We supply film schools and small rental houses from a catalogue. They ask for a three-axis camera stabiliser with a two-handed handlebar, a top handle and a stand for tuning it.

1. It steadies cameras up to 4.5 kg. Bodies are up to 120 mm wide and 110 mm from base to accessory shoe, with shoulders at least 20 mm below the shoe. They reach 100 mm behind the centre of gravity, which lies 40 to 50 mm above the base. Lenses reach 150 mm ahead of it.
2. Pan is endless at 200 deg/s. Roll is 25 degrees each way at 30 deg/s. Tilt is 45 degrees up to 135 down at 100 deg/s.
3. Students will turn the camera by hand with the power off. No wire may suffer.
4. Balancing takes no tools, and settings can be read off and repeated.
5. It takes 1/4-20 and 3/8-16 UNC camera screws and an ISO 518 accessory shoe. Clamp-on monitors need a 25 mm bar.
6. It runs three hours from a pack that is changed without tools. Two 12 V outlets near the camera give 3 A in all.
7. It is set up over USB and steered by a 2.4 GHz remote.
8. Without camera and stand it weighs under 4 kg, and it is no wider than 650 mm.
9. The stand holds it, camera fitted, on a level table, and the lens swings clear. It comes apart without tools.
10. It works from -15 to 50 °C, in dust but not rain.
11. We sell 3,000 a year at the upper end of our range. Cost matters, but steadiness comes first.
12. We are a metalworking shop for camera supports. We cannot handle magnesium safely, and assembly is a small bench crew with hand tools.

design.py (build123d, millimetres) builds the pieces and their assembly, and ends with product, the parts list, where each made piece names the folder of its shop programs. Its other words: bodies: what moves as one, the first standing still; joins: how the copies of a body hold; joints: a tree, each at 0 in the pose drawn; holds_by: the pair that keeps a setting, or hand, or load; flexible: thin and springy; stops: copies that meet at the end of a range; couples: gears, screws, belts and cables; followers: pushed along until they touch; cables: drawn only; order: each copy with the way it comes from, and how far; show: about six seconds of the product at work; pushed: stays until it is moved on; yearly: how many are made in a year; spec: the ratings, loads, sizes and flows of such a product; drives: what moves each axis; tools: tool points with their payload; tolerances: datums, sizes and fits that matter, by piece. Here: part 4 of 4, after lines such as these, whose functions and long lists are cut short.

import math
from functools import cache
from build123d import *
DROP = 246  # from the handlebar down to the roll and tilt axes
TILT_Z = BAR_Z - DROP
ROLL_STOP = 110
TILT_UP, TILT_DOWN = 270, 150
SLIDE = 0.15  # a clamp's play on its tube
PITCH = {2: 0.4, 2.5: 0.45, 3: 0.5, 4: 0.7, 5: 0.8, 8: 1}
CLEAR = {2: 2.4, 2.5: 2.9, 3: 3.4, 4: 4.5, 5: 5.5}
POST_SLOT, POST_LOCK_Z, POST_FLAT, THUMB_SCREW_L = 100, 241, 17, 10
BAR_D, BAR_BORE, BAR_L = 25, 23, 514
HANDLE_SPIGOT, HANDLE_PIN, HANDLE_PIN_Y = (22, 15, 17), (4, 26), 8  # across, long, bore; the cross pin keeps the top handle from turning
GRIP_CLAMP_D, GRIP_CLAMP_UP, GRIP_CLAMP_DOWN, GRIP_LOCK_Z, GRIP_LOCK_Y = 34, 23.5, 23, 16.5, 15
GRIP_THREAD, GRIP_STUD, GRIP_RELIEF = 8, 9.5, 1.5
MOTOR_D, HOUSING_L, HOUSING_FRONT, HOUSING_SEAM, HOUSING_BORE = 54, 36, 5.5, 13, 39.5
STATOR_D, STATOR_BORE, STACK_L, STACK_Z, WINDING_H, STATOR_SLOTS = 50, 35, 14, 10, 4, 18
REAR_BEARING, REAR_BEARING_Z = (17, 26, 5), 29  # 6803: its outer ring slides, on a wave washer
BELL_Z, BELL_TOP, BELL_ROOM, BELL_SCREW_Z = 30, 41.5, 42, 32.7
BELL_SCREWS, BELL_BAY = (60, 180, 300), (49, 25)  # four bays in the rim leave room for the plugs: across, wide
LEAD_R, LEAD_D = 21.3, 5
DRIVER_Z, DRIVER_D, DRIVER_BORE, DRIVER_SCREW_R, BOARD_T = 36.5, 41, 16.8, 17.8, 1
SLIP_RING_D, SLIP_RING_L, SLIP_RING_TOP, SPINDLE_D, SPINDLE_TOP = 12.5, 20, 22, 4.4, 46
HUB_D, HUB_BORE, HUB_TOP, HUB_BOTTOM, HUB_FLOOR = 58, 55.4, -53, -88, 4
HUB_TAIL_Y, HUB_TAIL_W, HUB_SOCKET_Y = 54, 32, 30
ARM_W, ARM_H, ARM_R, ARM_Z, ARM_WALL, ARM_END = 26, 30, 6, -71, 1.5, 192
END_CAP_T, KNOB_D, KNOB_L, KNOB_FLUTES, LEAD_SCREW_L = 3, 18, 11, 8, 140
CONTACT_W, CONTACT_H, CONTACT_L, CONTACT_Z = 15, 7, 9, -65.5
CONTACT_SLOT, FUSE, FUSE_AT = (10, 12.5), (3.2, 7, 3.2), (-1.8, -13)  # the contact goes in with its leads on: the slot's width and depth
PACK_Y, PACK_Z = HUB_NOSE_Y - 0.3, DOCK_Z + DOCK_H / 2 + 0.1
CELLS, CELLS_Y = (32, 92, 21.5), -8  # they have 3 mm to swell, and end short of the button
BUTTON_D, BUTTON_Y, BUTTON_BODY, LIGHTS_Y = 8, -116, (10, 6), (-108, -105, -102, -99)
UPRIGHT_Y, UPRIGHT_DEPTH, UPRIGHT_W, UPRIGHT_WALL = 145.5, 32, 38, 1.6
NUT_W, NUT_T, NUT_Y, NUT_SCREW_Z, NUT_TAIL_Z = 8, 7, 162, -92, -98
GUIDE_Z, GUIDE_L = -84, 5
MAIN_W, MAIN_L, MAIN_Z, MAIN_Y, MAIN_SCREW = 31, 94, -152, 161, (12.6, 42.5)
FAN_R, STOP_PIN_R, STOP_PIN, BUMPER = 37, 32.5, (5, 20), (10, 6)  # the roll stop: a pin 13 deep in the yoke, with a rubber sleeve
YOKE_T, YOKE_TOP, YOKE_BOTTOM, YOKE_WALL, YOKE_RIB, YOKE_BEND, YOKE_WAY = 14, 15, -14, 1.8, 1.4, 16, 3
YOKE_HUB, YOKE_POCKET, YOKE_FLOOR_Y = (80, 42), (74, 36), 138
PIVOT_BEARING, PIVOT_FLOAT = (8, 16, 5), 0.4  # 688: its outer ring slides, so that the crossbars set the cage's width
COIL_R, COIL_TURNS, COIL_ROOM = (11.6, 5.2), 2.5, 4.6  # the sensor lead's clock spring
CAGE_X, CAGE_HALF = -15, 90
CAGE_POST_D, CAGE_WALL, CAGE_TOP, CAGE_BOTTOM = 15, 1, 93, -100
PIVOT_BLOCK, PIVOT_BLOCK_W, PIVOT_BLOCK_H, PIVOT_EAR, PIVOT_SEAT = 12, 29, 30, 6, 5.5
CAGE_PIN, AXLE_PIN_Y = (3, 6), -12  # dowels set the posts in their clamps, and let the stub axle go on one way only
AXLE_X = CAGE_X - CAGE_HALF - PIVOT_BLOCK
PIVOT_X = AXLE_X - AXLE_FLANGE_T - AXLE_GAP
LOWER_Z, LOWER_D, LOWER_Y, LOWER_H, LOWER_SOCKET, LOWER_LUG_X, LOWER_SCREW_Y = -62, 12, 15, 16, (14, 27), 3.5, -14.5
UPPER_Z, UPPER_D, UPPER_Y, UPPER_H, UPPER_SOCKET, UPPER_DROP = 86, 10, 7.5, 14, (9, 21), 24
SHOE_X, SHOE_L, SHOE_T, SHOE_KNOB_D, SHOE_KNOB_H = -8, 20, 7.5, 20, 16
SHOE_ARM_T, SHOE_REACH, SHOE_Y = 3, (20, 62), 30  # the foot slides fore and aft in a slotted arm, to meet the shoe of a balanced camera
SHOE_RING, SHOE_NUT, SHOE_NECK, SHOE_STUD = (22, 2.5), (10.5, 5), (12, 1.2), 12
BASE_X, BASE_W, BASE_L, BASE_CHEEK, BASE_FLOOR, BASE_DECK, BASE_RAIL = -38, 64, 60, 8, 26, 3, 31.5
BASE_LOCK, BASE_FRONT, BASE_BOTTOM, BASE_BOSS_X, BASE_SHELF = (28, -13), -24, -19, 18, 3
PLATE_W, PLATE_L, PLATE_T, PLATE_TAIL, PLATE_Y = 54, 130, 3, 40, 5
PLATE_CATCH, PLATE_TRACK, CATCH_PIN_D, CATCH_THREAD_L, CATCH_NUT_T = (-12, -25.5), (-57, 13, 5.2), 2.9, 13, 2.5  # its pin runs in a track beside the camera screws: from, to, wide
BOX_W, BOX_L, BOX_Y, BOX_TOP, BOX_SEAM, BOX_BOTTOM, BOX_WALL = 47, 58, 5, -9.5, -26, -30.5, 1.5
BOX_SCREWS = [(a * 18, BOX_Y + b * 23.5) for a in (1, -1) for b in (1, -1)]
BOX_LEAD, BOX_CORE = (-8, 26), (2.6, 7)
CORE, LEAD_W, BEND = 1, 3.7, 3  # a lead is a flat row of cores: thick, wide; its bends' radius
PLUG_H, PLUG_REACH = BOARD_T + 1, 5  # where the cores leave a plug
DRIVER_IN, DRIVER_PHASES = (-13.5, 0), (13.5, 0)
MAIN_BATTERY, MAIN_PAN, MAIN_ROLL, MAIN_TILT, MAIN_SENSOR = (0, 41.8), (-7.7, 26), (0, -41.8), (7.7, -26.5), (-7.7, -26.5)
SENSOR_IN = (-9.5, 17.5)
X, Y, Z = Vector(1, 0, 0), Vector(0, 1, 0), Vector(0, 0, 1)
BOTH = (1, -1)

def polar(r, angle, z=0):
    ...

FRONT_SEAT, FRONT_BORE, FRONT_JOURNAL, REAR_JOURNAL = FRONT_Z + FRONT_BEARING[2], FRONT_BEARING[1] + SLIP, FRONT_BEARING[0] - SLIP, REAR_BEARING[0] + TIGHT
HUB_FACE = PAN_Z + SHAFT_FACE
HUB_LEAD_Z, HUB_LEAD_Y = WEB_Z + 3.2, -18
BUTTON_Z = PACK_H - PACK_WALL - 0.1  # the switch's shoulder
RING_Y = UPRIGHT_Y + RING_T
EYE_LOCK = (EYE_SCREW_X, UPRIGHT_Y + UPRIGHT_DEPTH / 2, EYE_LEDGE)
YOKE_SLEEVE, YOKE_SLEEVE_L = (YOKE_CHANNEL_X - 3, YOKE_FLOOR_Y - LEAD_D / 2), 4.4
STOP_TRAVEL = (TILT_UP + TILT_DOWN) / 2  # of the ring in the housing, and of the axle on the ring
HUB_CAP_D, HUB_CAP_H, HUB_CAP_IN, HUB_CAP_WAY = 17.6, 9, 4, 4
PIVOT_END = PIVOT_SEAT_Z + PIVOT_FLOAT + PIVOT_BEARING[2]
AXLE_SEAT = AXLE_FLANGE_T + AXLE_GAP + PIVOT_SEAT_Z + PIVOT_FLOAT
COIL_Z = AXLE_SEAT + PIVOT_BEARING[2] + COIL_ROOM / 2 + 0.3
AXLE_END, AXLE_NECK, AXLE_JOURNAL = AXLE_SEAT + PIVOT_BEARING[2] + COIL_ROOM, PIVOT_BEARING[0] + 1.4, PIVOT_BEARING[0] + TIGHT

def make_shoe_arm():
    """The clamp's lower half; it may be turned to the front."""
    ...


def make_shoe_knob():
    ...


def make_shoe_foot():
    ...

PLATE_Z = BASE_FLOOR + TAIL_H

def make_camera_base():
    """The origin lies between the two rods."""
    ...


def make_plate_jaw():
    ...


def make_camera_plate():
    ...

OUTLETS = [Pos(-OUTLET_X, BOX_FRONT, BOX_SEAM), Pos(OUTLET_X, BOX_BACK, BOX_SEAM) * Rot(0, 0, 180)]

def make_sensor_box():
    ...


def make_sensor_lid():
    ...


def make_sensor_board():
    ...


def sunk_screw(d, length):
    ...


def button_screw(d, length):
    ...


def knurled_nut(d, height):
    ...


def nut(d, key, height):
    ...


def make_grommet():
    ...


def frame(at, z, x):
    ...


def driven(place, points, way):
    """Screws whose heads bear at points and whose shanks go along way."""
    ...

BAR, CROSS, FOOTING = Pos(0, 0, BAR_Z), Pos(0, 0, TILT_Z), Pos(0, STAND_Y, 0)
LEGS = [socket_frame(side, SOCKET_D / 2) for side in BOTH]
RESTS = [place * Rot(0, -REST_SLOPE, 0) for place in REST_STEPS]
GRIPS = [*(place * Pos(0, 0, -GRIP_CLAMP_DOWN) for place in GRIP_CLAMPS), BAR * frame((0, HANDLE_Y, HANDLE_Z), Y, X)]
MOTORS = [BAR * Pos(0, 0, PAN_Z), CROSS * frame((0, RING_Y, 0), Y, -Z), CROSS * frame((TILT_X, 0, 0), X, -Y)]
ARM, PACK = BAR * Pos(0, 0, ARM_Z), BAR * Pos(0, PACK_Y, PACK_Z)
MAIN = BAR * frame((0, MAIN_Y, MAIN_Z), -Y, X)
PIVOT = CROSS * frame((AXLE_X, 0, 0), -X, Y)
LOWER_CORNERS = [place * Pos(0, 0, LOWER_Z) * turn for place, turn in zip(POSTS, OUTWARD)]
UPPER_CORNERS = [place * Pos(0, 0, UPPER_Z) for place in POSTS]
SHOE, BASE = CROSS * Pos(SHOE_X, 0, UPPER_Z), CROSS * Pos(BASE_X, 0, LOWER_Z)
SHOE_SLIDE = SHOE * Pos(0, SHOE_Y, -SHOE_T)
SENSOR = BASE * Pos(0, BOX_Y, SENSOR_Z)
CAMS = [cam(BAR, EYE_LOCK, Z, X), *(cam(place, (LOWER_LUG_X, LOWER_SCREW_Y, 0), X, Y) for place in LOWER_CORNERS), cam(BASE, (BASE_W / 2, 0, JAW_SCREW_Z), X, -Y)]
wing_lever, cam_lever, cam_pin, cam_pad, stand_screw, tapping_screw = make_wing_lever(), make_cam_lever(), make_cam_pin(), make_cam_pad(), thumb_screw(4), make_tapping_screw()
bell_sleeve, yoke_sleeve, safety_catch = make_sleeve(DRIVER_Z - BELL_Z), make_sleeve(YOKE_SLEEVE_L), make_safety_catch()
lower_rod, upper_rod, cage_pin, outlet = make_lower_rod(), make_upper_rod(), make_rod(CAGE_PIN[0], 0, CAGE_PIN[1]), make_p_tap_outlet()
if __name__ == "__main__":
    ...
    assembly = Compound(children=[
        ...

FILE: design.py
        SHOE * make_shoe_arm(),  # Shoe arm-1
        SHOE * frame((0, 0, -SHOE_T), -Z, X) * sunk_screw(4, 20),  # Shoe screw-1
        SHOE_SLIDE * Pos(0, 0, -SHOE_RING[1]) * make_shoe_foot(),  # Shoe foot-1
        SHOE_SLIDE * Pos(0, 0, -SHOE_RING[1]) * knurled_nut(*SHOE_RING),  # Shoe ring-1
        SHOE_SLIDE * Pos(0, 0, SHOE_ARM_T) * knurled_nut(*SHOE_NUT),  # Shoe nut-1
        SHOE * Pos(0, 0, SHOE_T) * make_shoe_knob(),  # Shoe knob-1
        BASE * make_camera_base(),  # Camera base-1
        BASE * make_plate_jaw(),  # Plate jaw-1
        BASE * Pos(0, PLATE_Y, PLATE_Z) * make_camera_plate(),  # Camera plate-1
        BASE * frame((*PLATE_CATCH, BASE_FLOOR - 0.3 - CATCH_THREAD_L), -Z, X) * safety_catch,  # Safety catch-2
        BASE * frame((*PLATE_CATCH, BASE_FLOOR - BASE_DECK), -Z, X) * nut(5, 8, CATCH_NUT_T),  # Catch nut-1
        BASE * make_sensor_box(),  # Sensor box-1
        BASE * Pos(*BOX_LEAD, BOX_TOP) * make_grommet(),  # Grommet-1
        *[p * button_screw(3, 6) for p in driven(BASE, [(side * BASE_BOSS_X, 0, BOX_TOP - BOX_WALL) for side in BOTH], Z)],  # Box screw
        SENSOR * make_sensor_board(),  # Sensor board-1
        *[BASE * place * outlet for place in OUTLETS],  # P-Tap outlet
        BASE * make_sensor_lid(),  # Sensor lid-1
        *[p * tapping_screw for p in driven(BASE, [(x, y, BOX_BOTTOM) for x, y in BOX_SCREWS], Z)],  # Lid screw
    ])


# ---------------------------------------------------------------- product


def of(name, *numbers):
    return [f"{name}-{n}" for n in numbers or (1,)]


def span(name, last, first=1):
    return of(name, *range(first, last + 1))


def ones(*names):
    return [f"{name}-1" for name in names]


def spot(place, *at):
    return [round(v, 2) for v in (place * Pos(*at)).position]


def heading(place, way):
    return [round(v, 4) for v in (place * Pos(way)).position - place.position]


def put(copies, way=None, travel=60, place=Pos()):
    return {"put": copies, **({"from": heading(place, way), "travel": travel} if way else {})}


def group(name, *steps):
    return {"group": name, "steps": list(steps)}


def made(name, material=None, finish="black anodised", **more):
    return {name: {"folder": name.lower().replace(" ", "_"), "material": material or ALLOY, "finish": finish, **more}}


def thread(male, d, start, end):
    return [{"male": male, "d": d, "pitch": PITCH[d], "from": start, "to": end}]


def seats(*rounds):
    return {"features": [{"at": [d / 2, 0, z], "size": band, "ra": 0.8} for d, z, band in rounds]}


def fixed_half(k):
    return [c for name in ("Motor housing", "Stator stack", "Stator windings", "Front bearing outer ring", "Rear bearing outer ring", "Wave washer", "End bell", "Bell sleeve", "Driver board") for c in of(name, k)] + span("Bell screw", 3 * k, 3 * k - 2) + of("Driver screw", 2 * k - 1, 2 * k)


def bolted_on(k):
    return fixed_half(k) + of("Motor cap", k - 1) + span("Motor cap screw", 4 * k - 4, 4 * k - 7) + span("Ring screw", 4 * k - 4, 4 * k - 7)


def turning_half(k):
    return [c for name in ("Motor shaft", "Rotor", "Front bearing inner ring", "Rear bearing inner ring", "Circlip", "Encoder magnet") for c in of(name, k)]


def cam_set(k):
    return [CAM_LEVERS[k - 1], f"Cam pin-{k}", f"Cam pad-{k}", f"Cam screw-{k}"]


def wing_set(k):
    return [f"Wing lever-{k}", WING_SCREWS[k - 1]]


def cam_steps(k):
    place = CAMS[k - 1]
    return [put(of("Cam pad", k), X, 20, place), group(f"cam {k}", put([CAM_LEVERS[k - 1]]), put(of("Cam pin", k), Z, 20, place)), put([f"@cam {k}"], X, 30, place), put(of("Cam screw", k), X, 30, place)]


def wing_steps(k):
    return [group(f"wing {k}", put(of("Wing lever", k)), put([WING_SCREWS[k - 1]], -Y, 45)), put([f"@wing {k}"], -Y, 45)]


def motor_group(k):
    rear, front = (lambda *names: put([f"{n}-{k}" for n in names], Z, 50, MOTORS[k - 1])), (lambda *names: put([f"{n}-{k}" for n in names], -Z, 55, MOTORS[k - 1]))
    return group(f"motor {k}", put(of("Motor housing", k)), front("Front bearing inner ring", "Front bearing outer ring"), front("Motor shaft"), rear("Stator stack", "Stator windings", "Rotor"), rear("End bell"),
                 *[put(of("Bell screw", 3 * k - 2 + n), polar(1, a), 15, MOTORS[k - 1]) for n, a in enumerate(BELL_SCREWS)], rear("Wave washer"), rear("Rear bearing inner ring", "Rear bearing outer ring"),
                 rear("Circlip"), rear("Encoder magnet"), rear("Bell sleeve"), rear("Driver board"), put(of("Driver screw", 2 * k - 1, 2 * k), Z, 20, MOTORS[k - 1]))


def bolt_on_steps(k):
    place, four = MOTORS[k - 1], (4 * k - 4, 4 * k - 7)
    return [motor_group(k), put([f"@motor {k}"], Z, 30, place), put(span("Ring screw", *four), -Z, 20, place), put(of("Motor cap", k - 1), Z, 20, place), put(span("Motor cap screw", *four), Z, 20, place)]

def grip_steps(k):
    place = GRIPS[k - 1]
    return [group(f"grip {k}", put([COLLARS[k - 1]]), *[put(of(name, k), -Z, 125, place) for name in ("Grip tube", "Grip sleeve", "Grip cap")]), put([f"@grip {k}"], -Z, 20, place)]


def cable(*legs, d=CORE, finish="black rubber"):
    """Each leg is a body, the frame that its corners are given in, and the corners; a fourth figure is a wider bend's radius."""
    corners = [(body, (place * Pos(*p[:3])).position, (*p, BEND)[3]) for body, place, *points in legs for p in points]
    ways = [(b[1] - a[1]).normalized() for a, b in zip(corners, corners[1:])]
    through = []
    for (body, at, r), come, go in zip(corners, ways[:1] + ways, ways + ways[-1:]):
        half = math.radians(come.get_angle(go)) / 2
        reach, middle = r * math.tan(half), (come + go).normalized()
        bend = [(at - come * reach, come), (at + (go - come).normalized() * (r / math.cos(half) - r), middle), (at + go * reach, go)] if half > 0.1 else [(at, middle)]
        for point, way in bend:
            if not through or (point - Vector(through[-1][1])).length > 0.4:
                through.append([body, spot(Pos(), *point), heading(Pos(), way)])
    return {"d": d, "finish": finish, "through": through}


def down_to_duct(plug, x):
    """From a plug that looks down, over the main board's end, to the roll motor's duct."""
    mouth, high = plug[1] - PLUG_REACH, MAIN_Y - RING_Y - 2.3
    return "upright", MAIN, (plug[0], mouth, PLUG_H), (plug[0], mouth - 2.5, PLUG_H), (plug[0], mouth - 9, high), (x, DUCT_LEAD - DROP - MAIN_Z + 5, high), (x, DUCT_LEAD - DROP - MAIN_Z, high)


def duct_to_driver(body, place):
    return body, place, (-DUCT_LEAD, 0, CAP_LEAD), (-23.1, 0, CAP_LEAD), (-21.7, 0, PLUG_Z), (DRIVER_IN[0] - PLUG_REACH, 0, PLUG_Z)


def into_yoke(side):
    """From the main board through the roll motor's duct and hollow shaft, where 55 mm are free to twist, and down into one arm of the yoke."""
    return (down_to_duct(MAIN_TILT if side > 0 else MAIN_SENSOR, side * LEAD_W),
            ("upright", MOTORS[1], (-DUCT_LEAD, -side * LEAD_W, CAP_LEAD), (0, -side * 1.5, CAP_LEAD)),
            ("yoke", CROSS, (side * 1.5, YOKE_FLOOR_Y - HUB_CAP_WAY, 0), (side * 20, YOKE_SLEEVE[1], 0), (side * 40, YOKE_SLEEVE[1], 0), (side * 40, 133.5, WAY_Z)))


def arm_loop(z, x, y):
    """On edge under the pan arm's shelves and round behind the balance nut, where the bight rolls as the upright slides; then down through the guide at x, y."""
    side, back = (NUT_W + CORE) / 2 + 1.1, NUT_Y + 12
    return (("pan arm", ARM, (side, 50, z, 12), (side, 110, z)),
            ("upright", ARM, (side, back, z, side), (-side, back, z, side), (-side, NUT_Y - NUT_T - 1.5, z), (x, y, z), (x, y, GUIDE_Z - GUIDE_L - ARM_Z - 2)))


def from_dock(x):
    return "pan arm", BAR, (x, -36, CONTACT_Z - CONTACT_H / 2), (x, -36, HUB_LEAD_Z - 1.6), (x, -21, HUB_LEAD_Z - 1.6), (x, -21, FUSE_Z)


def to_main_board(side, z):
    """A battery lead from the hub's room to its three contacts."""
    x = side * 3
    return (("pan arm", BAR, (side * -FUSE_AT[0], 33, FUSE_Z, 12)), *arm_loop(z, side * 1.6, 150.8),
            ("upright", BAR, (x, 150.8, -102.2), (x, MAIN_Y - PLUG_H, -102.2)), ("upright", MAIN, (x, MAIN_BATTERY[1] + PLUG_REACH, PLUG_H)))


def clock_spring():
    """The sensor lead winds inward between axle and cap: it has room for 420 degrees up and 230 down."""
    steps = round(12 * COIL_TURNS)
    coil = [(*tuple(polar(r := COIL_R[0] + (COIL_R[1] - COIL_R[0]) * k / steps, 30 * k, COIL_Z + max(k - steps + 6, 0) / 3)), r - 0.6) for k in range(1, steps)]
    inner = COIL_Z + 2
    return (("yoke", PIVOT, (COIL_R[0] + 0.2, -6, COIL_Z - 0.8), (COIL_R[0] + 0.2, 1, COIL_Z - 0.3), *coil[:-5]),
            ("cage", PIVOT, *coil[-5:], (-COIL_R[1], -3.3, inner), (1.3, -2.2, inner), (1, 0, 12, 9), (-1, 0, -3)))


DUCT_LEAD, CAP_LEAD, PLUG_Z, FUSE_Z = MOTOR_D / 2 + 1.3, BELL_TOP + 1.1, DRIVER_Z + PLUG_H, HUB_FACE - HUB_FLOOR - FUSE[2] / 2
WAY_Z = YOKE_BOTTOM + YOKE_WAY / 2
LOOP = (("cage", CROSS, (AXLE_X + 3, 12, 0), (AXLE_X + 3, 24, 0, 9), (-85, 22, -8, 12), (-84, 12, -32, 12)),  # in the open, in a sleeve; it has a bight for the two slides
        ("base", BASE, (-50, 37, 8, 15), (64, 38, 17, 9), (64, 38, -2, 9), (16, 38, 0, 12), (*BOX_LEAD, BOX_TOP + 13, 9), (*BOX_LEAD, BOX_TOP + 1.5)))
ALLOY, STRONG, EXTRUDED, CASTING, SHEET, PLASTIC = "aluminium 6061-T6", "aluminium 7075-T6", "aluminium 6063-T6", "aluminium A380", "aluminium 5052-H32", "PC-ABS"
RED, BLACK_PAINT, BLACK_PLASTIC = "#c0202a paint", "black paint", "black plastic"
FRAMELESS = "frameless torque motor 50 x 14, bore 26, 0.42 N m"
SLIP_RING = "capsule slip ring 12.5 mm, 12 ways of 2 A"
THIN_BEARING = "thin section ball bearing 6806-ZZ, 30 x 42 x 7, radial, 2.9 kN"
COLLARS = span("Grip collar", 2) + ones("Handle collar")
CAM_LEVERS = span("Cam lever", 3) + ones("Plate lever")
WING_SCREWS = span("Grip lock screw", 2) + ones("Mount lock screw") + span("Cage lock screw", 4)
# Thread lock on the fixed screws, the catches and the detent, and the nylon patch that keeps a cam screw's setting, are not listed as joins
SCREWS = {"Leg screw": "ISO4762 M4x30", "Rest screw": "ISO4762 M4x20", "Hook screw": "ISO7380 M4x12", "Bar cap screw": "ISO4762 M3x10", "Bracket screw": "ISO4762 M4x12", "Grip lock screw": "ISO4017 M4x30", "Mount lock screw": "ISO4017 M4x20",
          "Cage lock screw": "ISO4017 M4x25", "Cam screw": "ISO7380 M3x20", "Bell screw": "ISO10642 M2x6", "Driver screw": "ISO4762 M2x6", "Motor cap screw": "ISO10642 M2.5x8", "Ring screw": "ISO10642 M2.5x10",
          "Mount screw": "ISO4762 M2.5x8", "Hub screw": "ISO4762 M3x10", "Hub cover screw": "ISO4762 M2x6", "Dock screw": "ISO7380 M3x8", "Arm screw": "ISO10642 M3x8", "End cap screw": "ISO10642 M2.5x8",
          "Knob set screw": "ISO4026 M3x6", "Nut screw": "ISO4762 M3x12", "Main board screw": "ISO4762 M2x6", "Upright cover screw": "ISO10642 M2.5x8", "Yoke screw": "ISO4762 M3x12",
          "Yoke cover screw": "ISO7380 M2.5x6", "Pivot screw": "ISO4762 M3x12", "Clamp screw": "ISO4762 M3x12", "Shoe screw": "ISO10642 M4x20", "Box screw": "ISO7380 M3x6", "Lid screw": "TAPPING 2.2x9.5"}
CENTRE = [0, 0, TILT_Z]
ARM_TRAVEL = [HUB_TAIL_Y - UPRIGHT_Y, ARM_END - UPRIGHT_Y - UPRIGHT_DEPTH]
LOWER_TRAVEL = [CAGE_BOTTOM + LOWER_H / 2 - LOWER_Z, -PIVOT_BLOCK_H / 2 - LOWER_H / 2 - LOWER_Z]
UPPER_TRAVEL = [PIVOT_BLOCK_H / 2 + UPPER_DROP - UPPER_Z, CAGE_TOP - UPPER_H / 2 - UPPER_Z]
PLATE_TRAVEL = [PLATE_CATCH[1] - PLATE_Y - y + side * CATCH_PIN_D / 2 for y, side in zip(PLATE_TRACK[1::-1], BOTH)]
SHOE_TRAVEL = [y - SHOE_Y + side * (CLEAR[4] - 4) / 2 for y, side in zip(SHOE_REACH, (-1, 1))]
BASE_TRAVEL = [CAGE_X + side * (CAGE_HALF - LOWER_SOCKET[1] - BASE_W / 2) - BASE_X for side in (-1, 1)]

product = {
    "name": "Three-axis camera gimbal with handlebar and tuning stand",
    "yearly": 3000,
    "pieces": {
        **{name: words for piece in ("Leg socket", "Leg", "Rest socket", "Rest arm", "Rest plug", "Hook", "Outer post", "Inner post", "Post plug", "Post spigot", "Bar plug", "Handle collar", "Grip cap", "Motor housing", "End bell", "Pan mount", "Pan hub",
                                     "Arm end cap", "Balance knob", "Pivot cap", "Cage post", "Post cap", "Lower corner", "Lower rod", "Right upper corner", "Left upper corner", "Upper rod", "Shoe arm")
           for name, words in made(piece).items()},
        **{name: words for piece in ("Bar saddle", "Bar cap", "Dock rail", "Pan arm", "Pivot block", "Post clamp", "Shoe clamp", "Camera base", "Plate jaw", "Camera plate") for name, words in made(piece, EXTRUDED).items()},
        **{name: words for piece in ("Stand block", "Handle bracket", "Upright", "Yoke") for name, words in made(piece, CASTING, BLACK_PAINT).items()},
        **{name: words for piece in ("Hub cover", "Upright cover", "Left yoke cover", "Right yoke cover") for name, words in made(piece, SHEET).items()},
        **{name: words for piece in ("Right pack shell", "Left pack shell", "Motor cap", "Port panel", "Yoke hub cap", "Sensor box", "Sensor lid") for name, words in made(piece, PLASTIC, BLACK_PLASTIC).items()},
        **{name: words for piece in ("Driver board", "Main board", "Sensor board") for name, words in made(piece, "FR4", "green").items()},
        **made("Grip tube", finish="aluminium"),
        **made("Foot", "rubber", "black rubber"),
        **made("Grip sleeve", "rubber", "black rubber"),
        **made("Stop ring", "stainless steel 420", "steel"),
        **made("Right grip clamp", threads=thread(False, GRIP_THREAD, [0, 0, -GRIP_CLAMP_DOWN], [0, 0, -BAR_D / 2])),
        **made("Left grip clamp", threads=thread(False, GRIP_THREAD, [0, 0, -GRIP_CLAMP_DOWN], [0, 0, -BAR_D / 2])),
        **made("Grip collar", threads=thread(True, GRIP_THREAD, [0, 0, GRIP_STUD], [0, 0, GRIP_RELIEF])),
        **made("Wing lever", CASTING, RED),
        **made("Cam lever", STRONG, "red anodised"),
        "Plate lever": made("Cam lever", STRONG, "aluminium")["Cam lever"],
        **made("Shoe knob", finish="red anodised"),
        **made("Cam pin", "stainless steel 420", "steel"),
        **made("Cam pad", "brass C260", "brass"),
        **made("Balance nut", "brass C360", "brass", threads=thread(False, 5, [0, 0, 0], [0, 0, NUT_T])),
        **made("Motor shaft", STRONG, "aluminium"),
        **made("Stub axle", STRONG),
        **made("Pivot housing", STRONG),
        **{name: {"bought": size, "finish": "blackened steel"} for name, size in SCREWS.items()},
        "Thumb screw": {"bought": f"knurled thumb screw M4 x {THUMB_SCREW_L}, with collar, head 16 x 9.5", "material": "stainless steel", "finish": "steel", "grams": 8.6, "threads": thread(True, 4, [0, 0, 0], [0, 0, -THUMB_SCREW_L])},
        "Handlebar": {"bought": "woven carbon tube 25 x 23 x 514", "material": "carbon fibre", "finish": "#2a2c30 plastic", "grams": 60},
        "Stator stack": {"bought": FRAMELESS, "material": "laminated silicon steel", "finish": "steel", "grams": 69.3},
        "Stator windings": {"bought": FRAMELESS, "material": "copper, potted", "finish": "copper", "grams": 43},
        "Rotor": {"bought": FRAMELESS, "material": "steel ring with neodymium magnets", "finish": "nickel", "grams": 48.8},
        "Front bearing inner ring": {"bought": THIN_BEARING, "material": "bearing steel", "finish": "steel", "grams": 10.2},
        "Front bearing outer ring": {"bought": THIN_BEARING, "material": "bearing steel", "finish": "steel", "grams": 14.8},
        "Rear bearing inner ring": {"bought": "BEARING 6803"},
        "Rear bearing outer ring": {"bought": "BEARING 6803"},
        "Pivot bearing inner ring": {"bought": "BEARING 688"},
        "Pivot bearing outer ring": {"bought": "BEARING 688"},
        "Wave washer": {"bought": "wave spring washer for bearing 6000, 25.6 x 21.4 x 0.5, 110 N", "material": "spring steel", "finish": "steel", "grams": 0.61, "flexible": True},
        "Circlip": {"bought": "shaft circlip DIN 471 17 x 1, groove 16.2 x 1.1", "material": "spring steel", "finish": "blackened steel", "grams": 0.83, "flexible": True},
        **{name: {"bought": f"insulating sleeve 5 x 4, cut to {length:g}", "material": "PVC", "finish": BLACK_PLASTIC, "grams": 0.06} for name, length in (("Bell sleeve", DRIVER_Z - BELL_Z), ("Yoke sleeve", YOKE_SLEEVE_L))},
        "Lead guide": {"bought": f"square tube 8 x 8 x 1, cut to {GUIDE_L}", "material": "PVC", "finish": BLACK_PLASTIC, "grams": 0.2},
        "Light pipe": {"bought": "light pipe 4 x 1.5 x 14.5", "material": "PC", "finish": "clear", "grams": 0.1},
        "Thrust washer": {"bought": "ptfe washer M5, 5.3 x 10 x 1", "material": "ptfe", "finish": "white plastic", "grams": 0.12},
        "Grommet": {"bought": "rubber grommet for a 5 mm hole, 5 x 3, 1.5 mm panel", "material": "rubber", "finish": "black rubber", "grams": 0.2},
        "Encoder magnet": {"bought": "ring magnet 16 x 10 x 4, magnetised across, neodymium N48H", "material": "neodymium", "finish": "nickel", "grams": 3.7},
        "Slip ring body": {"bought": SLIP_RING, "material": "plastic, gold contacts", "finish": BLACK_PLASTIC, "grams": 6},
        "Slip ring spindle": {"bought": SLIP_RING, "material": "plastic, gold rings", "finish": BLACK_PLASTIC, "grams": 2},
        # Catch and detent are each drawn as one piece, with the sprung pin or ball out
        "Safety catch": {"bought": "miniature index plunger M5, pin 3", "material": "stainless steel", "finish": "steel", "grams": 4, "threads": thread(True, 5, [0, 0, 0], [0, 0, -CATCH_THREAD_L])},
        "Catch nut": {"bought": "ISO4035 M5"},
        "Ball plunger": {"bought": "ball plunger M4 x 9, slot, steel, 4 to 9 N", "material": "steel", "finish": "blackened steel", "grams": 0.6, "threads": thread(True, 4, [0, 0, 0], [0, 0, -9])},
        "Cell pack": {"bought": "lithium polymer battery 14.4 V 1.58 Ah, 4 cells, with protection board, gauge and thermistor", "material": "lithium polymer", "finish": "blue plastic", "grams": 135},
        "Dock contact": {"bought": "blade battery plug, 4 poles, 15 A", "material": "PA6, gold-plated brass", "finish": BLACK_PLASTIC, "grams": 2},
        "Pack contact": {"bought": "blade battery socket, 4 poles, 15 A", "material": "PA6, gold-plated bronze", "finish": BLACK_PLASTIC, "grams": 2},
        "Dock fuse": {"bought": "subminiature fuse 15 A 32 V, slow, with leads", "material": "ceramic, epoxy", "finish": "green plastic", "grams": 0.3},
        "Power button": {"bought": "sealed push button switch 8 mm, 30 V", "material": "plastic", "finish": "dark grey plastic", "grams": 1},
        "Pack lock screw": {"bought": f"knurled thumb screw M3 x {THUMB_SCREW_L}, with collar, head 12 x 7.5", "material": "stainless steel", "finish": "steel", "grams": 3.7, "threads": thread(True, 3, [0, 0, 0], [0, 0, -THUMB_SCREW_L])},
        "Pack lock nut": {"bought": "ISO4032 M3"},
        "P-Tap outlet": {"bought": "P-Tap socket for boards, 12 V 3 A", "material": "PA6, brass", "finish": BLACK_PLASTIC, "grams": 2},
        "Shoe foot": {"bought": f"accessory shoe foot ISO 518 with stud M4 x {SHOE_STUD}", "material": "aluminium", "finish": "black anodised", "grams": 2.5, "threads": thread(True, 4, [0, 0, SHOE_STUD], [0, 0, 0])},
        **{name: {"bought": f"knurled nut M4, {d:g} x {high:g}", "material": "aluminium", "finish": "black anodised", "grams": grams, "threads": thread(False, 4, [0, 0, 0], [0, 0, high])}
           for name, (d, high), grams in (("Shoe ring", SHOE_RING, 2.4), ("Shoe nut", SHOE_NUT, 1))},
        "Lead screw": {"bought": f"ROD M5x{LEAD_SCREW_L}"},
        "Lock nut": {"bought": "ISO7040 M5"},
        **{name: {"bought": f"ISO2338 {d}x{length}"} for name, (d, length) in (("Handle pin", HANDLE_PIN), ("Roll stop pin", STOP_PIN), ("Axle pin", CAGE_PIN), ("Post pin", CAGE_PIN))},
        "Roll bumper": {"bought": "rubber sleeve 10 x 4.8 x 6, 70 Shore A", "material": "rubber", "finish": "black rubber", "grams": 0.4},
    },
    "bodies": {
        "handlebar": ones("Handlebar"),
        "pan arm": turning_half(1) + span("Hub screw", 4) + span("Hub cover screw", 4) + span("Dock screw", 2) + span("Arm screw", 2) + span("End cap screw", 4) + span("Thrust washer", 2)
        + ones("Slip ring body", "Pan hub", "Dock fuse", "Hub cover", "Dock rail", "Ball plunger", "Dock contact", "Right pack shell", "Left pack shell", "Cell pack", "Pack contact", "Power button", "Pack lock nut", "Pack lock screw", "Pan arm", "Arm end cap"),
        "knob": ones("Balance knob", "Knob set screw", "Lead screw", "Lock nut"),
        "upright": bolted_on(2) + cam_set(1) + span("Main board screw", 4) + span("Upright cover screw", 4) + ones("Upright", "Balance nut", "Nut screw", "Lead guide", "Main board", "Upright cover", "Light pipe", "Port panel"),
        "yoke": turning_half(2) + bolted_on(3) + span("Yoke screw", 4) + span("Yoke cover screw", 7) + span("Yoke sleeve", 2)
        + ones("Yoke", "Yoke hub cap", "Roll stop pin", "Roll bumper", "Left yoke cover", "Right yoke cover", "Pivot housing", "Pivot bearing outer ring", "Pivot cap"),
        "stop ring": ones("Stop ring"),
        "cage": turning_half(3) + span("Pivot block", 2) + span("Post clamp", 2) + span("Pivot screw", 8) + span("Clamp screw", 8) + span("Cage post", 2) + span("Post pin", 2) + span("Post cap", 4) + ones("Stub axle", "Axle pin", "Pivot bearing inner ring"),
        "lower bar": span("Lower corner", 2) + span("Lower rod", 2) + cam_set(2) + cam_set(3),
        "upper bar": span("Upper rod", 2) + wing_set(4) + wing_set(5) + ones("Right upper corner", "Left upper corner", "Shoe clamp", "Shoe arm", "Shoe screw", "Shoe knob"),
        "shoe": ones("Shoe foot", "Shoe ring", "Shoe nut"),
        "base": wing_set(6) + wing_set(7) + cam_set(4) + span("Box screw", 2) + span("P-Tap outlet", 2) + span("Lid screw", 4) + of("Safety catch", 2)
        + ones("Camera base", "Plate jaw", "Catch nut", "Sensor box", "Grommet", "Sensor board", "Sensor lid"),
        "plate": ones("Camera plate"),
    },
    "joins": [
        *[[f"{a}-{k}", f"{b}-{k}", how] for a, b, how in (("Leg", "Leg socket", "glue"), ("Foot", "Leg", "press"), ("Rest arm", "Rest socket", "glue"), ("Rest plug", "Rest arm", "glue")) for k in (1, 2)],
        *[[name, "Inner post-1", "glue"] for name in ones("Post plug", "Post spigot")],
        *[[name, "Handlebar-1", how] for names, how in ((span("Bar plug", 2), "glue"), (span("Bar cap", 2) + ones("Right grip clamp", "Left grip clamp"), "clamp")) for name in names],
        *[["Handlebar-1", name, "rests"] for name in span("Hook", 2)],
        *[[name, f"Grip tube-{k}", "glue"] for k in (1, 2, 3) for name in (COLLARS[k - 1], f"Grip sleeve-{k}", f"Grip cap-{k}")],
        ["Handle collar-1", "Handle bracket-1", "glue"],
        ["Handle pin-1", "Handle bracket-1", "press"],
        *[[*wing_set(k), "glue"] for k in range(1, 8)],
        *[[f"{a}-{k}", f"{b}-{k}", how] for k in (1, 2, 3) for a, b, how in (("Stator stack", "Motor housing", "glue"), ("Rotor", "Motor shaft", "glue"), ("Encoder magnet", "Motor shaft", "glue"), ("Bell sleeve", "End bell", "glue"),
          ("Front bearing outer ring", "Motor housing", "glue"), ("Front bearing inner ring", "Motor shaft", "glue"), ("Rear bearing inner ring", "Motor shaft", "press"))],
        ["Slip ring body-1", "Motor shaft-1", "glue"],
        *[[name, "Pan hub-1", "glue"] for name in ones("Dock contact", "Dock fuse", "Pan arm")],
        ["Left pack shell-1", "Right pack shell-1", "weld"],
        *[[name, "Right pack shell-1", "glue"] for name in ones("Cell pack", "Pack contact", "Power button", "Pack lock nut")],
        ["Lead guide-1", "Balance nut-1", "glue"],
        ["Light pipe-1", "Upright cover-1", "glue"],
        ["Port panel-1", "Upright-1", "glue"],
        ["Roll stop pin-1", "Yoke-1", "press"],
        ["Roll bumper-1", "Roll stop pin-1", "press"],
        *[[name, "Yoke-1", "glue"] for name in ones("Yoke hub cap", "Pivot cap")],  # a soft bead, from which they are prised to reach the cables
        *[[name, "Yoke-1", "glue"] for name in ones("Pivot housing") + span("Yoke sleeve", 2)],
        *[[name, "Stub axle-1", "press"] for name in ones("Pivot bearing inner ring", "Axle pin")],
        *[[f"Post pin-{k}", f"Post clamp-{k}", "press"] for k in (1, 2)],
        *[[f"Post clamp-{k}", f"Cage post-{k}", "clamp"] for k in (1, 2)],
        *[[f"Post cap-{k}", f"Cage post-{(k + 1) // 2}", "glue"] for k in (1, 2, 3, 4)],
        *[[rod, corner, "glue"] for rod in span("Lower rod", 2) for corner in span("Lower corner", 2)],
        *[[rod, corner, "glue"] for rod in span("Upper rod", 2) for corner in ones("Right upper corner", "Left upper corner")],
        ["Shoe screw-1", "Shoe arm-1", "glue"],
        *[[name, "Sensor board-1", "solder"] for name in span("P-Tap outlet", 2)],
    ],
    # Roll and tilt are given from stop to stop; the controller uses 25 degrees of roll each way, and 45 up to 135 down of tilt.
    # The stand's height, the grips' angle, the shoe arm's place on its rods, the coupling's dovetail and the pack's slide are set by hand too, and stand here as fixed
    "joints": [
        {"name": "pan", "type": "hinge", "on": "handlebar", "moves": "pan arm", "at": spot(MOTORS[0], 0, 0, STACK_Z), "axis": [0, 0, 1]},
        {"name": "knob", "type": "hinge", "on": "pan arm", "moves": "knob", "at": spot(ARM, 0, ARM_END, 0), "axis": [0, 1, 0], "range": [-360 * v / PITCH[5] for v in ARM_TRAVEL[::-1]]},
        {"name": "pan balance", "type": "slide", "on": "pan arm", "moves": "upright", "at": spot(ARM, 0, EYE_LOCK[1], 0), "axis": [0, 1, 0], "range": ARM_TRAVEL, "holds_by": ["Upright-1", "Pan arm-1"]},
        {"name": "roll", "type": "hinge", "on": "upright", "moves": "yoke", "at": spot(MOTORS[1], 0, 0, STACK_Z), "axis": [0, 1, 0], "range": [-ROLL_STOP, ROLL_STOP]},
        {"name": "tilt", "type": "hinge", "on": "yoke", "moves": "cage", "at": CENTRE, "axis": [-1, 0, 0], "range": [-TILT_DOWN, TILT_UP]},
        {"name": "stop ring", "type": "hinge", "on": "yoke", "moves": "stop ring", "at": [PIVOT_X, 0, TILT_Z], "axis": [-1, 0, 0], "range": [-STOP_TRAVEL / 2, STOP_TRAVEL / 2]},
        {"name": "tilt balance", "type": "slide", "on": "cage", "moves": "lower bar", "at": spot(LOWER_CORNERS[0], 0, 0, 0), "axis": [0, 0, 1], "range": LOWER_TRAVEL, "holds_by": ["Lower corner-1", "Cage post-1"]},
        {"name": "top bar", "type": "slide", "on": "cage", "moves": "upper bar", "at": spot(UPPER_CORNERS[0], 0, 0, 0), "axis": [0, 0, 1], "range": UPPER_TRAVEL, "holds_by": ["Right upper corner-1", "Cage post-1"]},
        {"name": "shoe", "type": "slide", "on": "upper bar", "moves": "shoe", "at": spot(SHOE_SLIDE, 0, 0, 0), "axis": [0, 1, 0], "range": SHOE_TRAVEL, "holds_by": ["Shoe nut-1", "Shoe arm-1"]},
        {"name": "roll balance", "type": "slide", "on": "lower bar", "moves": "base", "at": spot(BASE, 0, -LOWER_Y, 0), "axis": [1, 0, 0], "range": BASE_TRAVEL, "holds_by": ["Camera base-1", "Lower rod-2"]},
        {"name": "plate", "type": "slide", "on": "base", "moves": "plate", "at": spot(BASE, 0, 0, BASE_FLOOR), "axis": [0, 1, 0], "range": PLATE_TRAVEL, "holds_by": ["Plate jaw-1", "Camera plate-1"]},
    ],
    "stops": [
        *[{"joint": "roll", "at": side * ROLL_STOP, "between": ["Roll bumper-1", "Upright-1"]} for side in BOTH],
        *[{"joint": joint, "at": at, "between": ones(moving, stop)} for joint, travel, moving, stops in (("pan balance", ARM_TRAVEL, "Upright", ("Pan hub", "Arm end cap")), ("top bar", UPPER_TRAVEL, "Right upper corner", ("Pivot block", "Post cap")))
          for at, stop in zip(travel, stops)],
        *[{"joint": "tilt balance", "at": at, "between": ["Lower corner-1", stop]} for at, stop in zip(LOWER_TRAVEL, ("Post cap-2", "Pivot block-1"))],
        *[{"joint": "shoe", "at": at, "between": ["Shoe foot-1", "Shoe arm-1"]} for at in SHOE_TRAVEL],
        *[{"joint": "roll balance", "at": at, "between": ["Camera base-1", stop]} for at, stop in zip(BASE_TRAVEL, of("Lower corner", 2, 1))],
        *[{"joint": "plate", "at": at, "between": ["Camera plate-1", "Safety catch-2"]} for at in PLATE_TRAVEL],  # it clicks in over the pin, and slides out with the catch's knob pulled
    ],
    "couples": [{"follows": "pan balance", "drive": "knob", "ratio": -PITCH[5] / 360, "between": ["Balance nut-1", "Lead screw-1"]}],
    "followers": [{"joint": "stop ring", "between": ["Stop ring-1", "Stub axle-1"], "pushed": True}],
    # Direct drives; their torques are those of such a frameless motor, wound for 14.4 V: 0.125 N m a root watt, so 11 W rated and 92 W at the peak, for 2 s
    "drives": [{"joint": joint, "by": [f"Stator stack-{k}", f"Rotor-{k}"], "rated": 0.42, "peak": 1.2, "speed": speed, "brake": False} for k, (joint, speed) in enumerate((("pan", 200), ("roll", 30), ("tilt", 100)), 1)],
    "tools": [{"on": "Camera plate-1", "at": CENTRE, "payload_kg": 4.5}],
    # Supply rails:
    #   pack, 14.4 V (16.8 V full), 0.6 A moving; the controller holds the motors to 10 A in all, and the outlets take 3 A more: cells, protection board and button, blade contacts and fuse of 15 A,
    #     two leads of three cores through the pan arm
    #   bus, 14.4 V and CAN, a fused lead from the main board to each node: 7 A through the slip ring (five ways a pole) to the pan driver, 7 A to the roll driver,
    #     and through the roll shaft 7 A to the tilt driver and 4 A, by the clock spring in the left pivot, to the sensor board
    #   3.3 V, 0.1 A: a regulator on each board.  12 V, 3 A: the sensor board's converter, for the two P-Tap outlets
    #   5 V: a converter on the sensor board for the USB outlet, 0.1 A, and one on the main board for the D-Bus and CAN ports, 0.5 A
    # Each motor hangs by three phase leads on the 8 A bridge of its own driver board; its peak takes 6.4 A from the bus, and 7.5 A at a phase's crest.
    # Each encoder magnet is read by a chip on that board. The inertial sensor is on the sensor board. There is no brake, fan or stop button: the pack's button cuts everything.
    # A lead is a flat row of ETFE cores, AWG 22 for power and AWG 26 for CAN. Its crimped contacts are threaded bare, and then click into a keyed, latching Pico-Lock plug, which is not drawn
    # On a driver board the supply and bus have four ways and the motor's phases three, so that neither plug fits the other's socket.
    "cables": [
        *[cable(("pan arm", PACK, (x, CELLS_Y, CONTACT_Z - PACK_Z), (x, -6, CONTACT_Z - PACK_Z)), d=1.6, finish=colour) for x, colour in ((-3, "red plastic"), (3, "black plastic"))],
        *[cable(("pan arm", PACK, (x, BUTTON_Y + 4.6, BUTTON_Z - 4.5), (x, CELLS_Y - CELLS[1], BUTTON_Z - 4.5)), d=0.5) for x in (-2, 2)],
        cable(from_dock(FUSE_AT[0]), ("pan arm", BAR, (FUSE_AT[0], FUSE_AT[1] - FUSE[1] / 2, FUSE_Z)), finish="red plastic"),
        cable(("pan arm", BAR, (FUSE_AT[0], FUSE_AT[1] + FUSE[1] / 2, FUSE_Z)), *to_main_board(-1, -11.8), finish="red plastic"),
        cable(from_dock(-FUSE_AT[0]), *to_main_board(1, -8.8), finish="black plastic"),
        cable(("pan arm", MOTORS[0], (0, 0, SLIP_RING_TOP - SLIP_RING_L)), ("pan arm", BAR, (0, 0, FUSE_Z), (0, 16, FUSE_Z), (0, 33, -79.3, 12)), *arm_loop(-5.4, 0, 148.8),
              ("upright", MAIN, (0, 56, 12.2), (MAIN_PAN[0], 44, 9), (MAIN_PAN[0], MAIN_PAN[1] + PLUG_REACH + 2.5, PLUG_H), (MAIN_PAN[0], MAIN_PAN[1] + PLUG_REACH, PLUG_H))),
        cable(("handlebar", MOTORS[0], (-SPINDLE_D / 2, 0, 41.9), (-5, 0, 41.9), (-13, 9.5, 40.5), (-20.6, 9.5, PLUG_Z), (-23.2, 0, PLUG_Z), (DRIVER_IN[0] - PLUG_REACH, 0, PLUG_Z))),
        *[cable((body, place, (LEAD_R + 0.2, 0.8, STACK_Z + STACK_L + WINDING_H), (LEAD_R + 0.2, 0, PLUG_Z), (DRIVER_PHASES[0] + PLUG_REACH, 0, PLUG_Z)), finish="yellow plastic") for body, place in zip(("handlebar", "upright", "yoke"), MOTORS)],
        cable(down_to_duct(MAIN_ROLL, 0), duct_to_driver("upright", MOTORS[1])),
        cable(*into_yoke(1), ("yoke", CROSS, (69, 133.5, WAY_Z, 12), (94, 108, WAY_Z, 12), (95, 50, WAY_Z), (95, 38, 0), (95, DUCT_LEAD, 0)), duct_to_driver("yoke", MOTORS[2])),
        cable(*into_yoke(-1), ("yoke", CROSS, (-102, 133.5, WAY_Z, 12), (-128.5, 108, WAY_Z, 12), (-128.5, 48, WAY_Z), (-129, 24, 6), (-134, 17, 6)), *clock_spring(), *LOOP,
              ("base", SENSOR, (BOX_LEAD[0], BOX_LEAD[1] - BOX_Y, 10.5), (SENSOR_IN[0] + PLUG_REACH + BEND, SENSOR_IN[1], 8.5), (SENSOR_IN[0] + PLUG_REACH + BEND, SENSOR_IN[1], PLUG_H), (SENSOR_IN[0] + PLUG_REACH, SENSOR_IN[1], PLUG_H))),
        cable(*LOOP, d=3),
    ],
    "order": [
        put(of("Stand block")),
        *[step for k, place in enumerate(LEGS, 1) for step in (put(of("Leg socket", k), -Z, 30), put(of("Leg screw", 2 * k - 1, 2 * k), -Z, 40), put(of("Leg", k), Z, 40, place), put(of("Foot", k), Z, 25, place))],
        put(of("Outer post"), Z, 40),
        put(of("Thumb screw", 1), Y, 20),
        group("mast", put(of("Inner post")), put(of("Post plug"), -Z, 20)),
        put(["@mast"], Z, 80),
        put(of("Thumb screw", 3), -Y, 20),
        put(of("Post spigot"), Z, 30),
        group("rest", put(of("Stand block", 2)),
              *[step for k, place in enumerate(RESTS, 1) for step in (put(of("Rest socket", k), -Z, 30), put(of("Rest screw", 2 * k - 1, 2 * k), -Z, 40), put(of("Rest arm", k), Z, 40, place),
                                                                      put(of("Rest plug", k), Z, 25, place), put(of("Hook", k), -X, 30, place), put(of("Hook screw", 2 * k - 1, 2 * k), -X, 20, place))]),
        put(["@rest"], Z, 65),
        put(of("Thumb screw", 2), Y, 20),
        group("handheld",
              put(of("Bar saddle")), put(of("Handlebar"), X, 330), put(span("Bar cap", 2), Z, 30), put(span("Bar cap screw", 4), Z, 20), put(of("Handle bracket"), Y, 30), put(span("Bracket screw", 2), Y, 40),
              put(of("Right grip clamp"), X, 50), put(of("Left grip clamp"), -X, 50), put(of("Bar plug", 1), X, 20), put(of("Bar plug", 2), -X, 20),
              *wing_steps(1), *wing_steps(2), *grip_steps(1), *grip_steps(2), *grip_steps(3), put(of("Handle pin"), X, 30),
              group("gimbal",
                    put(of("Pan hub")), motor_group(1),
                    group("pan drive", put(["@motor 1"]), put(ones("Slip ring body", "Slip ring spindle"), -Z, 60), put(of("Pan mount"), Z, 20), put(span("Mount screw", 4), Z, 20)),
                    put(["@pan drive"], Z, 35), put(span("Hub screw", 4), -Z, 20), put(of("Dock contact"), -Y, 20), put(of("Dock fuse"), -Z, 20), put(of("Pan arm"), Y, 35), put(of("Arm screw", 1), X, 15), put(of("Arm screw", 2), -X, 15),
                    put(of("Hub cover"), -Z, 15), put(span("Hub cover screw", 4), -Z, 15), put(of("Dock rail"), -Y, 30), put(span("Dock screw", 2), -Z, 20),
                    group("pack", put(of("Right pack shell")), *[put(of(name), -X, 55) for name in ("Pack lock nut", "Pack contact", "Power button", "Cell pack", "Left pack shell")]),
                    put(["@pack"], -Y, 135), put(of("Ball plunger"), -Z, 20), put(of("Pack lock screw"), X, 20),  # in use the pack slides on and off over the sprung ball
                    group("upright",
                          put(of("Upright")), put(of("Balance nut"), -Y, 25), put(of("Nut screw"), -Y, 30), put(of("Lead guide"), -Y, 20), put(of("Main board"), -Y, 25), put(span("Main board screw", 4), -Y, 30), put(of("Port panel"), X, 10),
                          *bolt_on_steps(2), put(of("Upright cover"), -Y, 10), put(span("Upright cover screw", 4), -Y, 15), put(of("Light pipe"), -Y, 20),
                          group("yoke", put(of("Yoke")), put(of("Roll stop pin"), Y, 25), put(of("Roll bumper"), Y, 15), put(span("Yoke sleeve", 2), -Y, 20), *bolt_on_steps(3),
                                put(of("Pivot housing"), -X, 20), group("axle", put(of("Stub axle")), put(of("Axle pin"), X, 10), put(of("Stop ring"), -X, 20)), put(["@axle"], X, 25),
                                put(ones("Pivot bearing inner ring", "Pivot bearing outer ring"), -X, 20), put(of("Pivot cap"), -X, 10), put(ones("Left yoke cover", "Right yoke cover"), -Z, 20), put(span("Yoke cover screw", 7), -Z, 15)),
                          put(["@yoke"], -Y, 20), put(span("Yoke screw", 4), -Y, 30), put(of("Yoke hub cap"), -Y, 25)),
                    put(["@upright"], Y, 60), *cam_steps(1),
                    group("lead screw", put(of("Lead screw")), put(of("Lock nut"), Y, 25), put(of("Thrust washer", 1), Y, 20), put(of("Arm end cap"), Y, 20), put(of("Thrust washer", 2), Y, 15),
                          put(of("Balance knob"), Y, 15), put(of("Knob set screw"), X, 15)),
                    put(["@lead screw"], Y, LEAD_SCREW_L), put(span("End cap screw", 4), Y, 20),
                    *[step for k, way in ((1, -X), (2, X)) for step in (put(of("Pivot block", k), way, 20), put(span("Pivot screw", 4 * k, 4 * k - 3), way, 25))],
                    *[step for k, way in ((1, -X), (2, X)) for step in (put(of("Cage post", k), way, 20), group(f"clamp {k}", put(of("Post clamp", k)), put(of("Post pin", k), way, 10)), put([f"@clamp {k}"], way, 20),
                                                                           put(span("Clamp screw", 4 * k, 4 * k - 3), way, 20))],
                    group("lower bar", put(of("Lower corner", 1)), put(span("Lower rod", 2), -X, 20),
                          group("base", put(of("Camera base")), put(of("Plate jaw"), X, 25), *cam_steps(4), group("box", put(of("Sensor box")), put(of("Grommet"), Z, 10)), put(["@box"], -Z, 20), put(span("Box screw", 2), -Z, 30),
                                group("outlets", put(of("Sensor board")), put(span("P-Tap outlet", 2), Z, 10)), put(["@outlets"], -Z, 20), put(of("Sensor lid"), -Z, 10), put(span("Lid screw", 4), -Z, 15), *wing_steps(6), *wing_steps(7)),
                          put(["@base"], -X, 100), put(of("Lower corner", 2), -X, 20), *cam_steps(2), *cam_steps(3)),
                    put(["@lower bar"], -Z, 70),
                    group("upper bar", put(of("Right upper corner")), put(span("Upper rod", 2), -X, 20), put(of("Left upper corner"), -X, 20), put(of("Shoe clamp"), Z, 15),
                          group("shoe", put(of("Shoe arm")), put(of("Shoe screw"), -Z, 25), group("foot", put(of("Shoe foot")), put(of("Shoe ring"), Z, 15)), put(["@foot"], -Z, 15), put(of("Shoe nut"), Z, 15)),
                          put(["@shoe"], -Z, 25), put(of("Shoe knob"), Z, 15), *wing_steps(4), *wing_steps(5)),
                    put(["@upper bar"], Z, 35), put(of("Post cap", 1, 3), Z, 15), put(of("Post cap", 2, 4), -Z, 15),
                    put(of("Camera plate"), -Y, 110), group("catch", put(of("Safety catch", 2)), put(of("Catch nut"), Z, 15)), {"put": ["@catch"], "path": [[0, 0, -8], [0, -30, 0]]}),
              put(["@gimbal"], X, 60), put(of("Safety catch"), Y, 25), *wing_steps(3)),
        {"put": ["@handheld"], "path": [[0, 0, 30], [0, -350, 0]]},
    ],
    "show": [
        {"move": {"tilt": 45}, "seconds": 0.7},
        {"move": {"tilt": -135, "pan": 25}, "seconds": 1.6},
        {"move": {"tilt": 0, "roll": 25, "pan": -25}, "seconds": 1.6},
        {"move": {"roll": -25, "pan": 20}, "seconds": 1.6},
        {"move": {"roll": 0, "pan": 0}, "seconds": 0.9},
    ],
    "tolerances": {
        "Motor housing": seats((FRONT_BORE, 2, "JS6")),
        "End bell": seats((REAR_BEARING[1], REAR_BEARING_Z + 2, "H6")),
        "Motor shaft": seats((FRONT_JOURNAL, 0, "js6"), (REAR_JOURNAL, REAR_BEARING_Z + 2, "js6")),
        "Pivot housing": seats((PIVOT_BEARING[1], PIVOT_END - 2, "H6")),
        "Stub axle": seats((AXLE_JOURNAL, AXLE_SEAT + 2, "js6")),
        **{name: seats((d - SLIDE, 20, "js8")) for name, d in (("Cage post", CAGE_POST_D), ("Lower rod", LOWER_D), ("Upper rod", UPPER_D))},
        "together": [["Handle bracket", "Handle collar"]],
    },
    # The watts are the mean of 0.3 A at rest and 0.6 A moving, at 16 V.
    "spec": {"size": [560, None, None], "grams": 2770 + 1380, "volts": 14.4, "watts": 7.2, "run_hours": 3, "celsius": [-15, 50],
             "loads": [{"on": "Camera plate-1", "newtons": 44, "way": [0, 0, -1], "at": CENTRE}]},
}
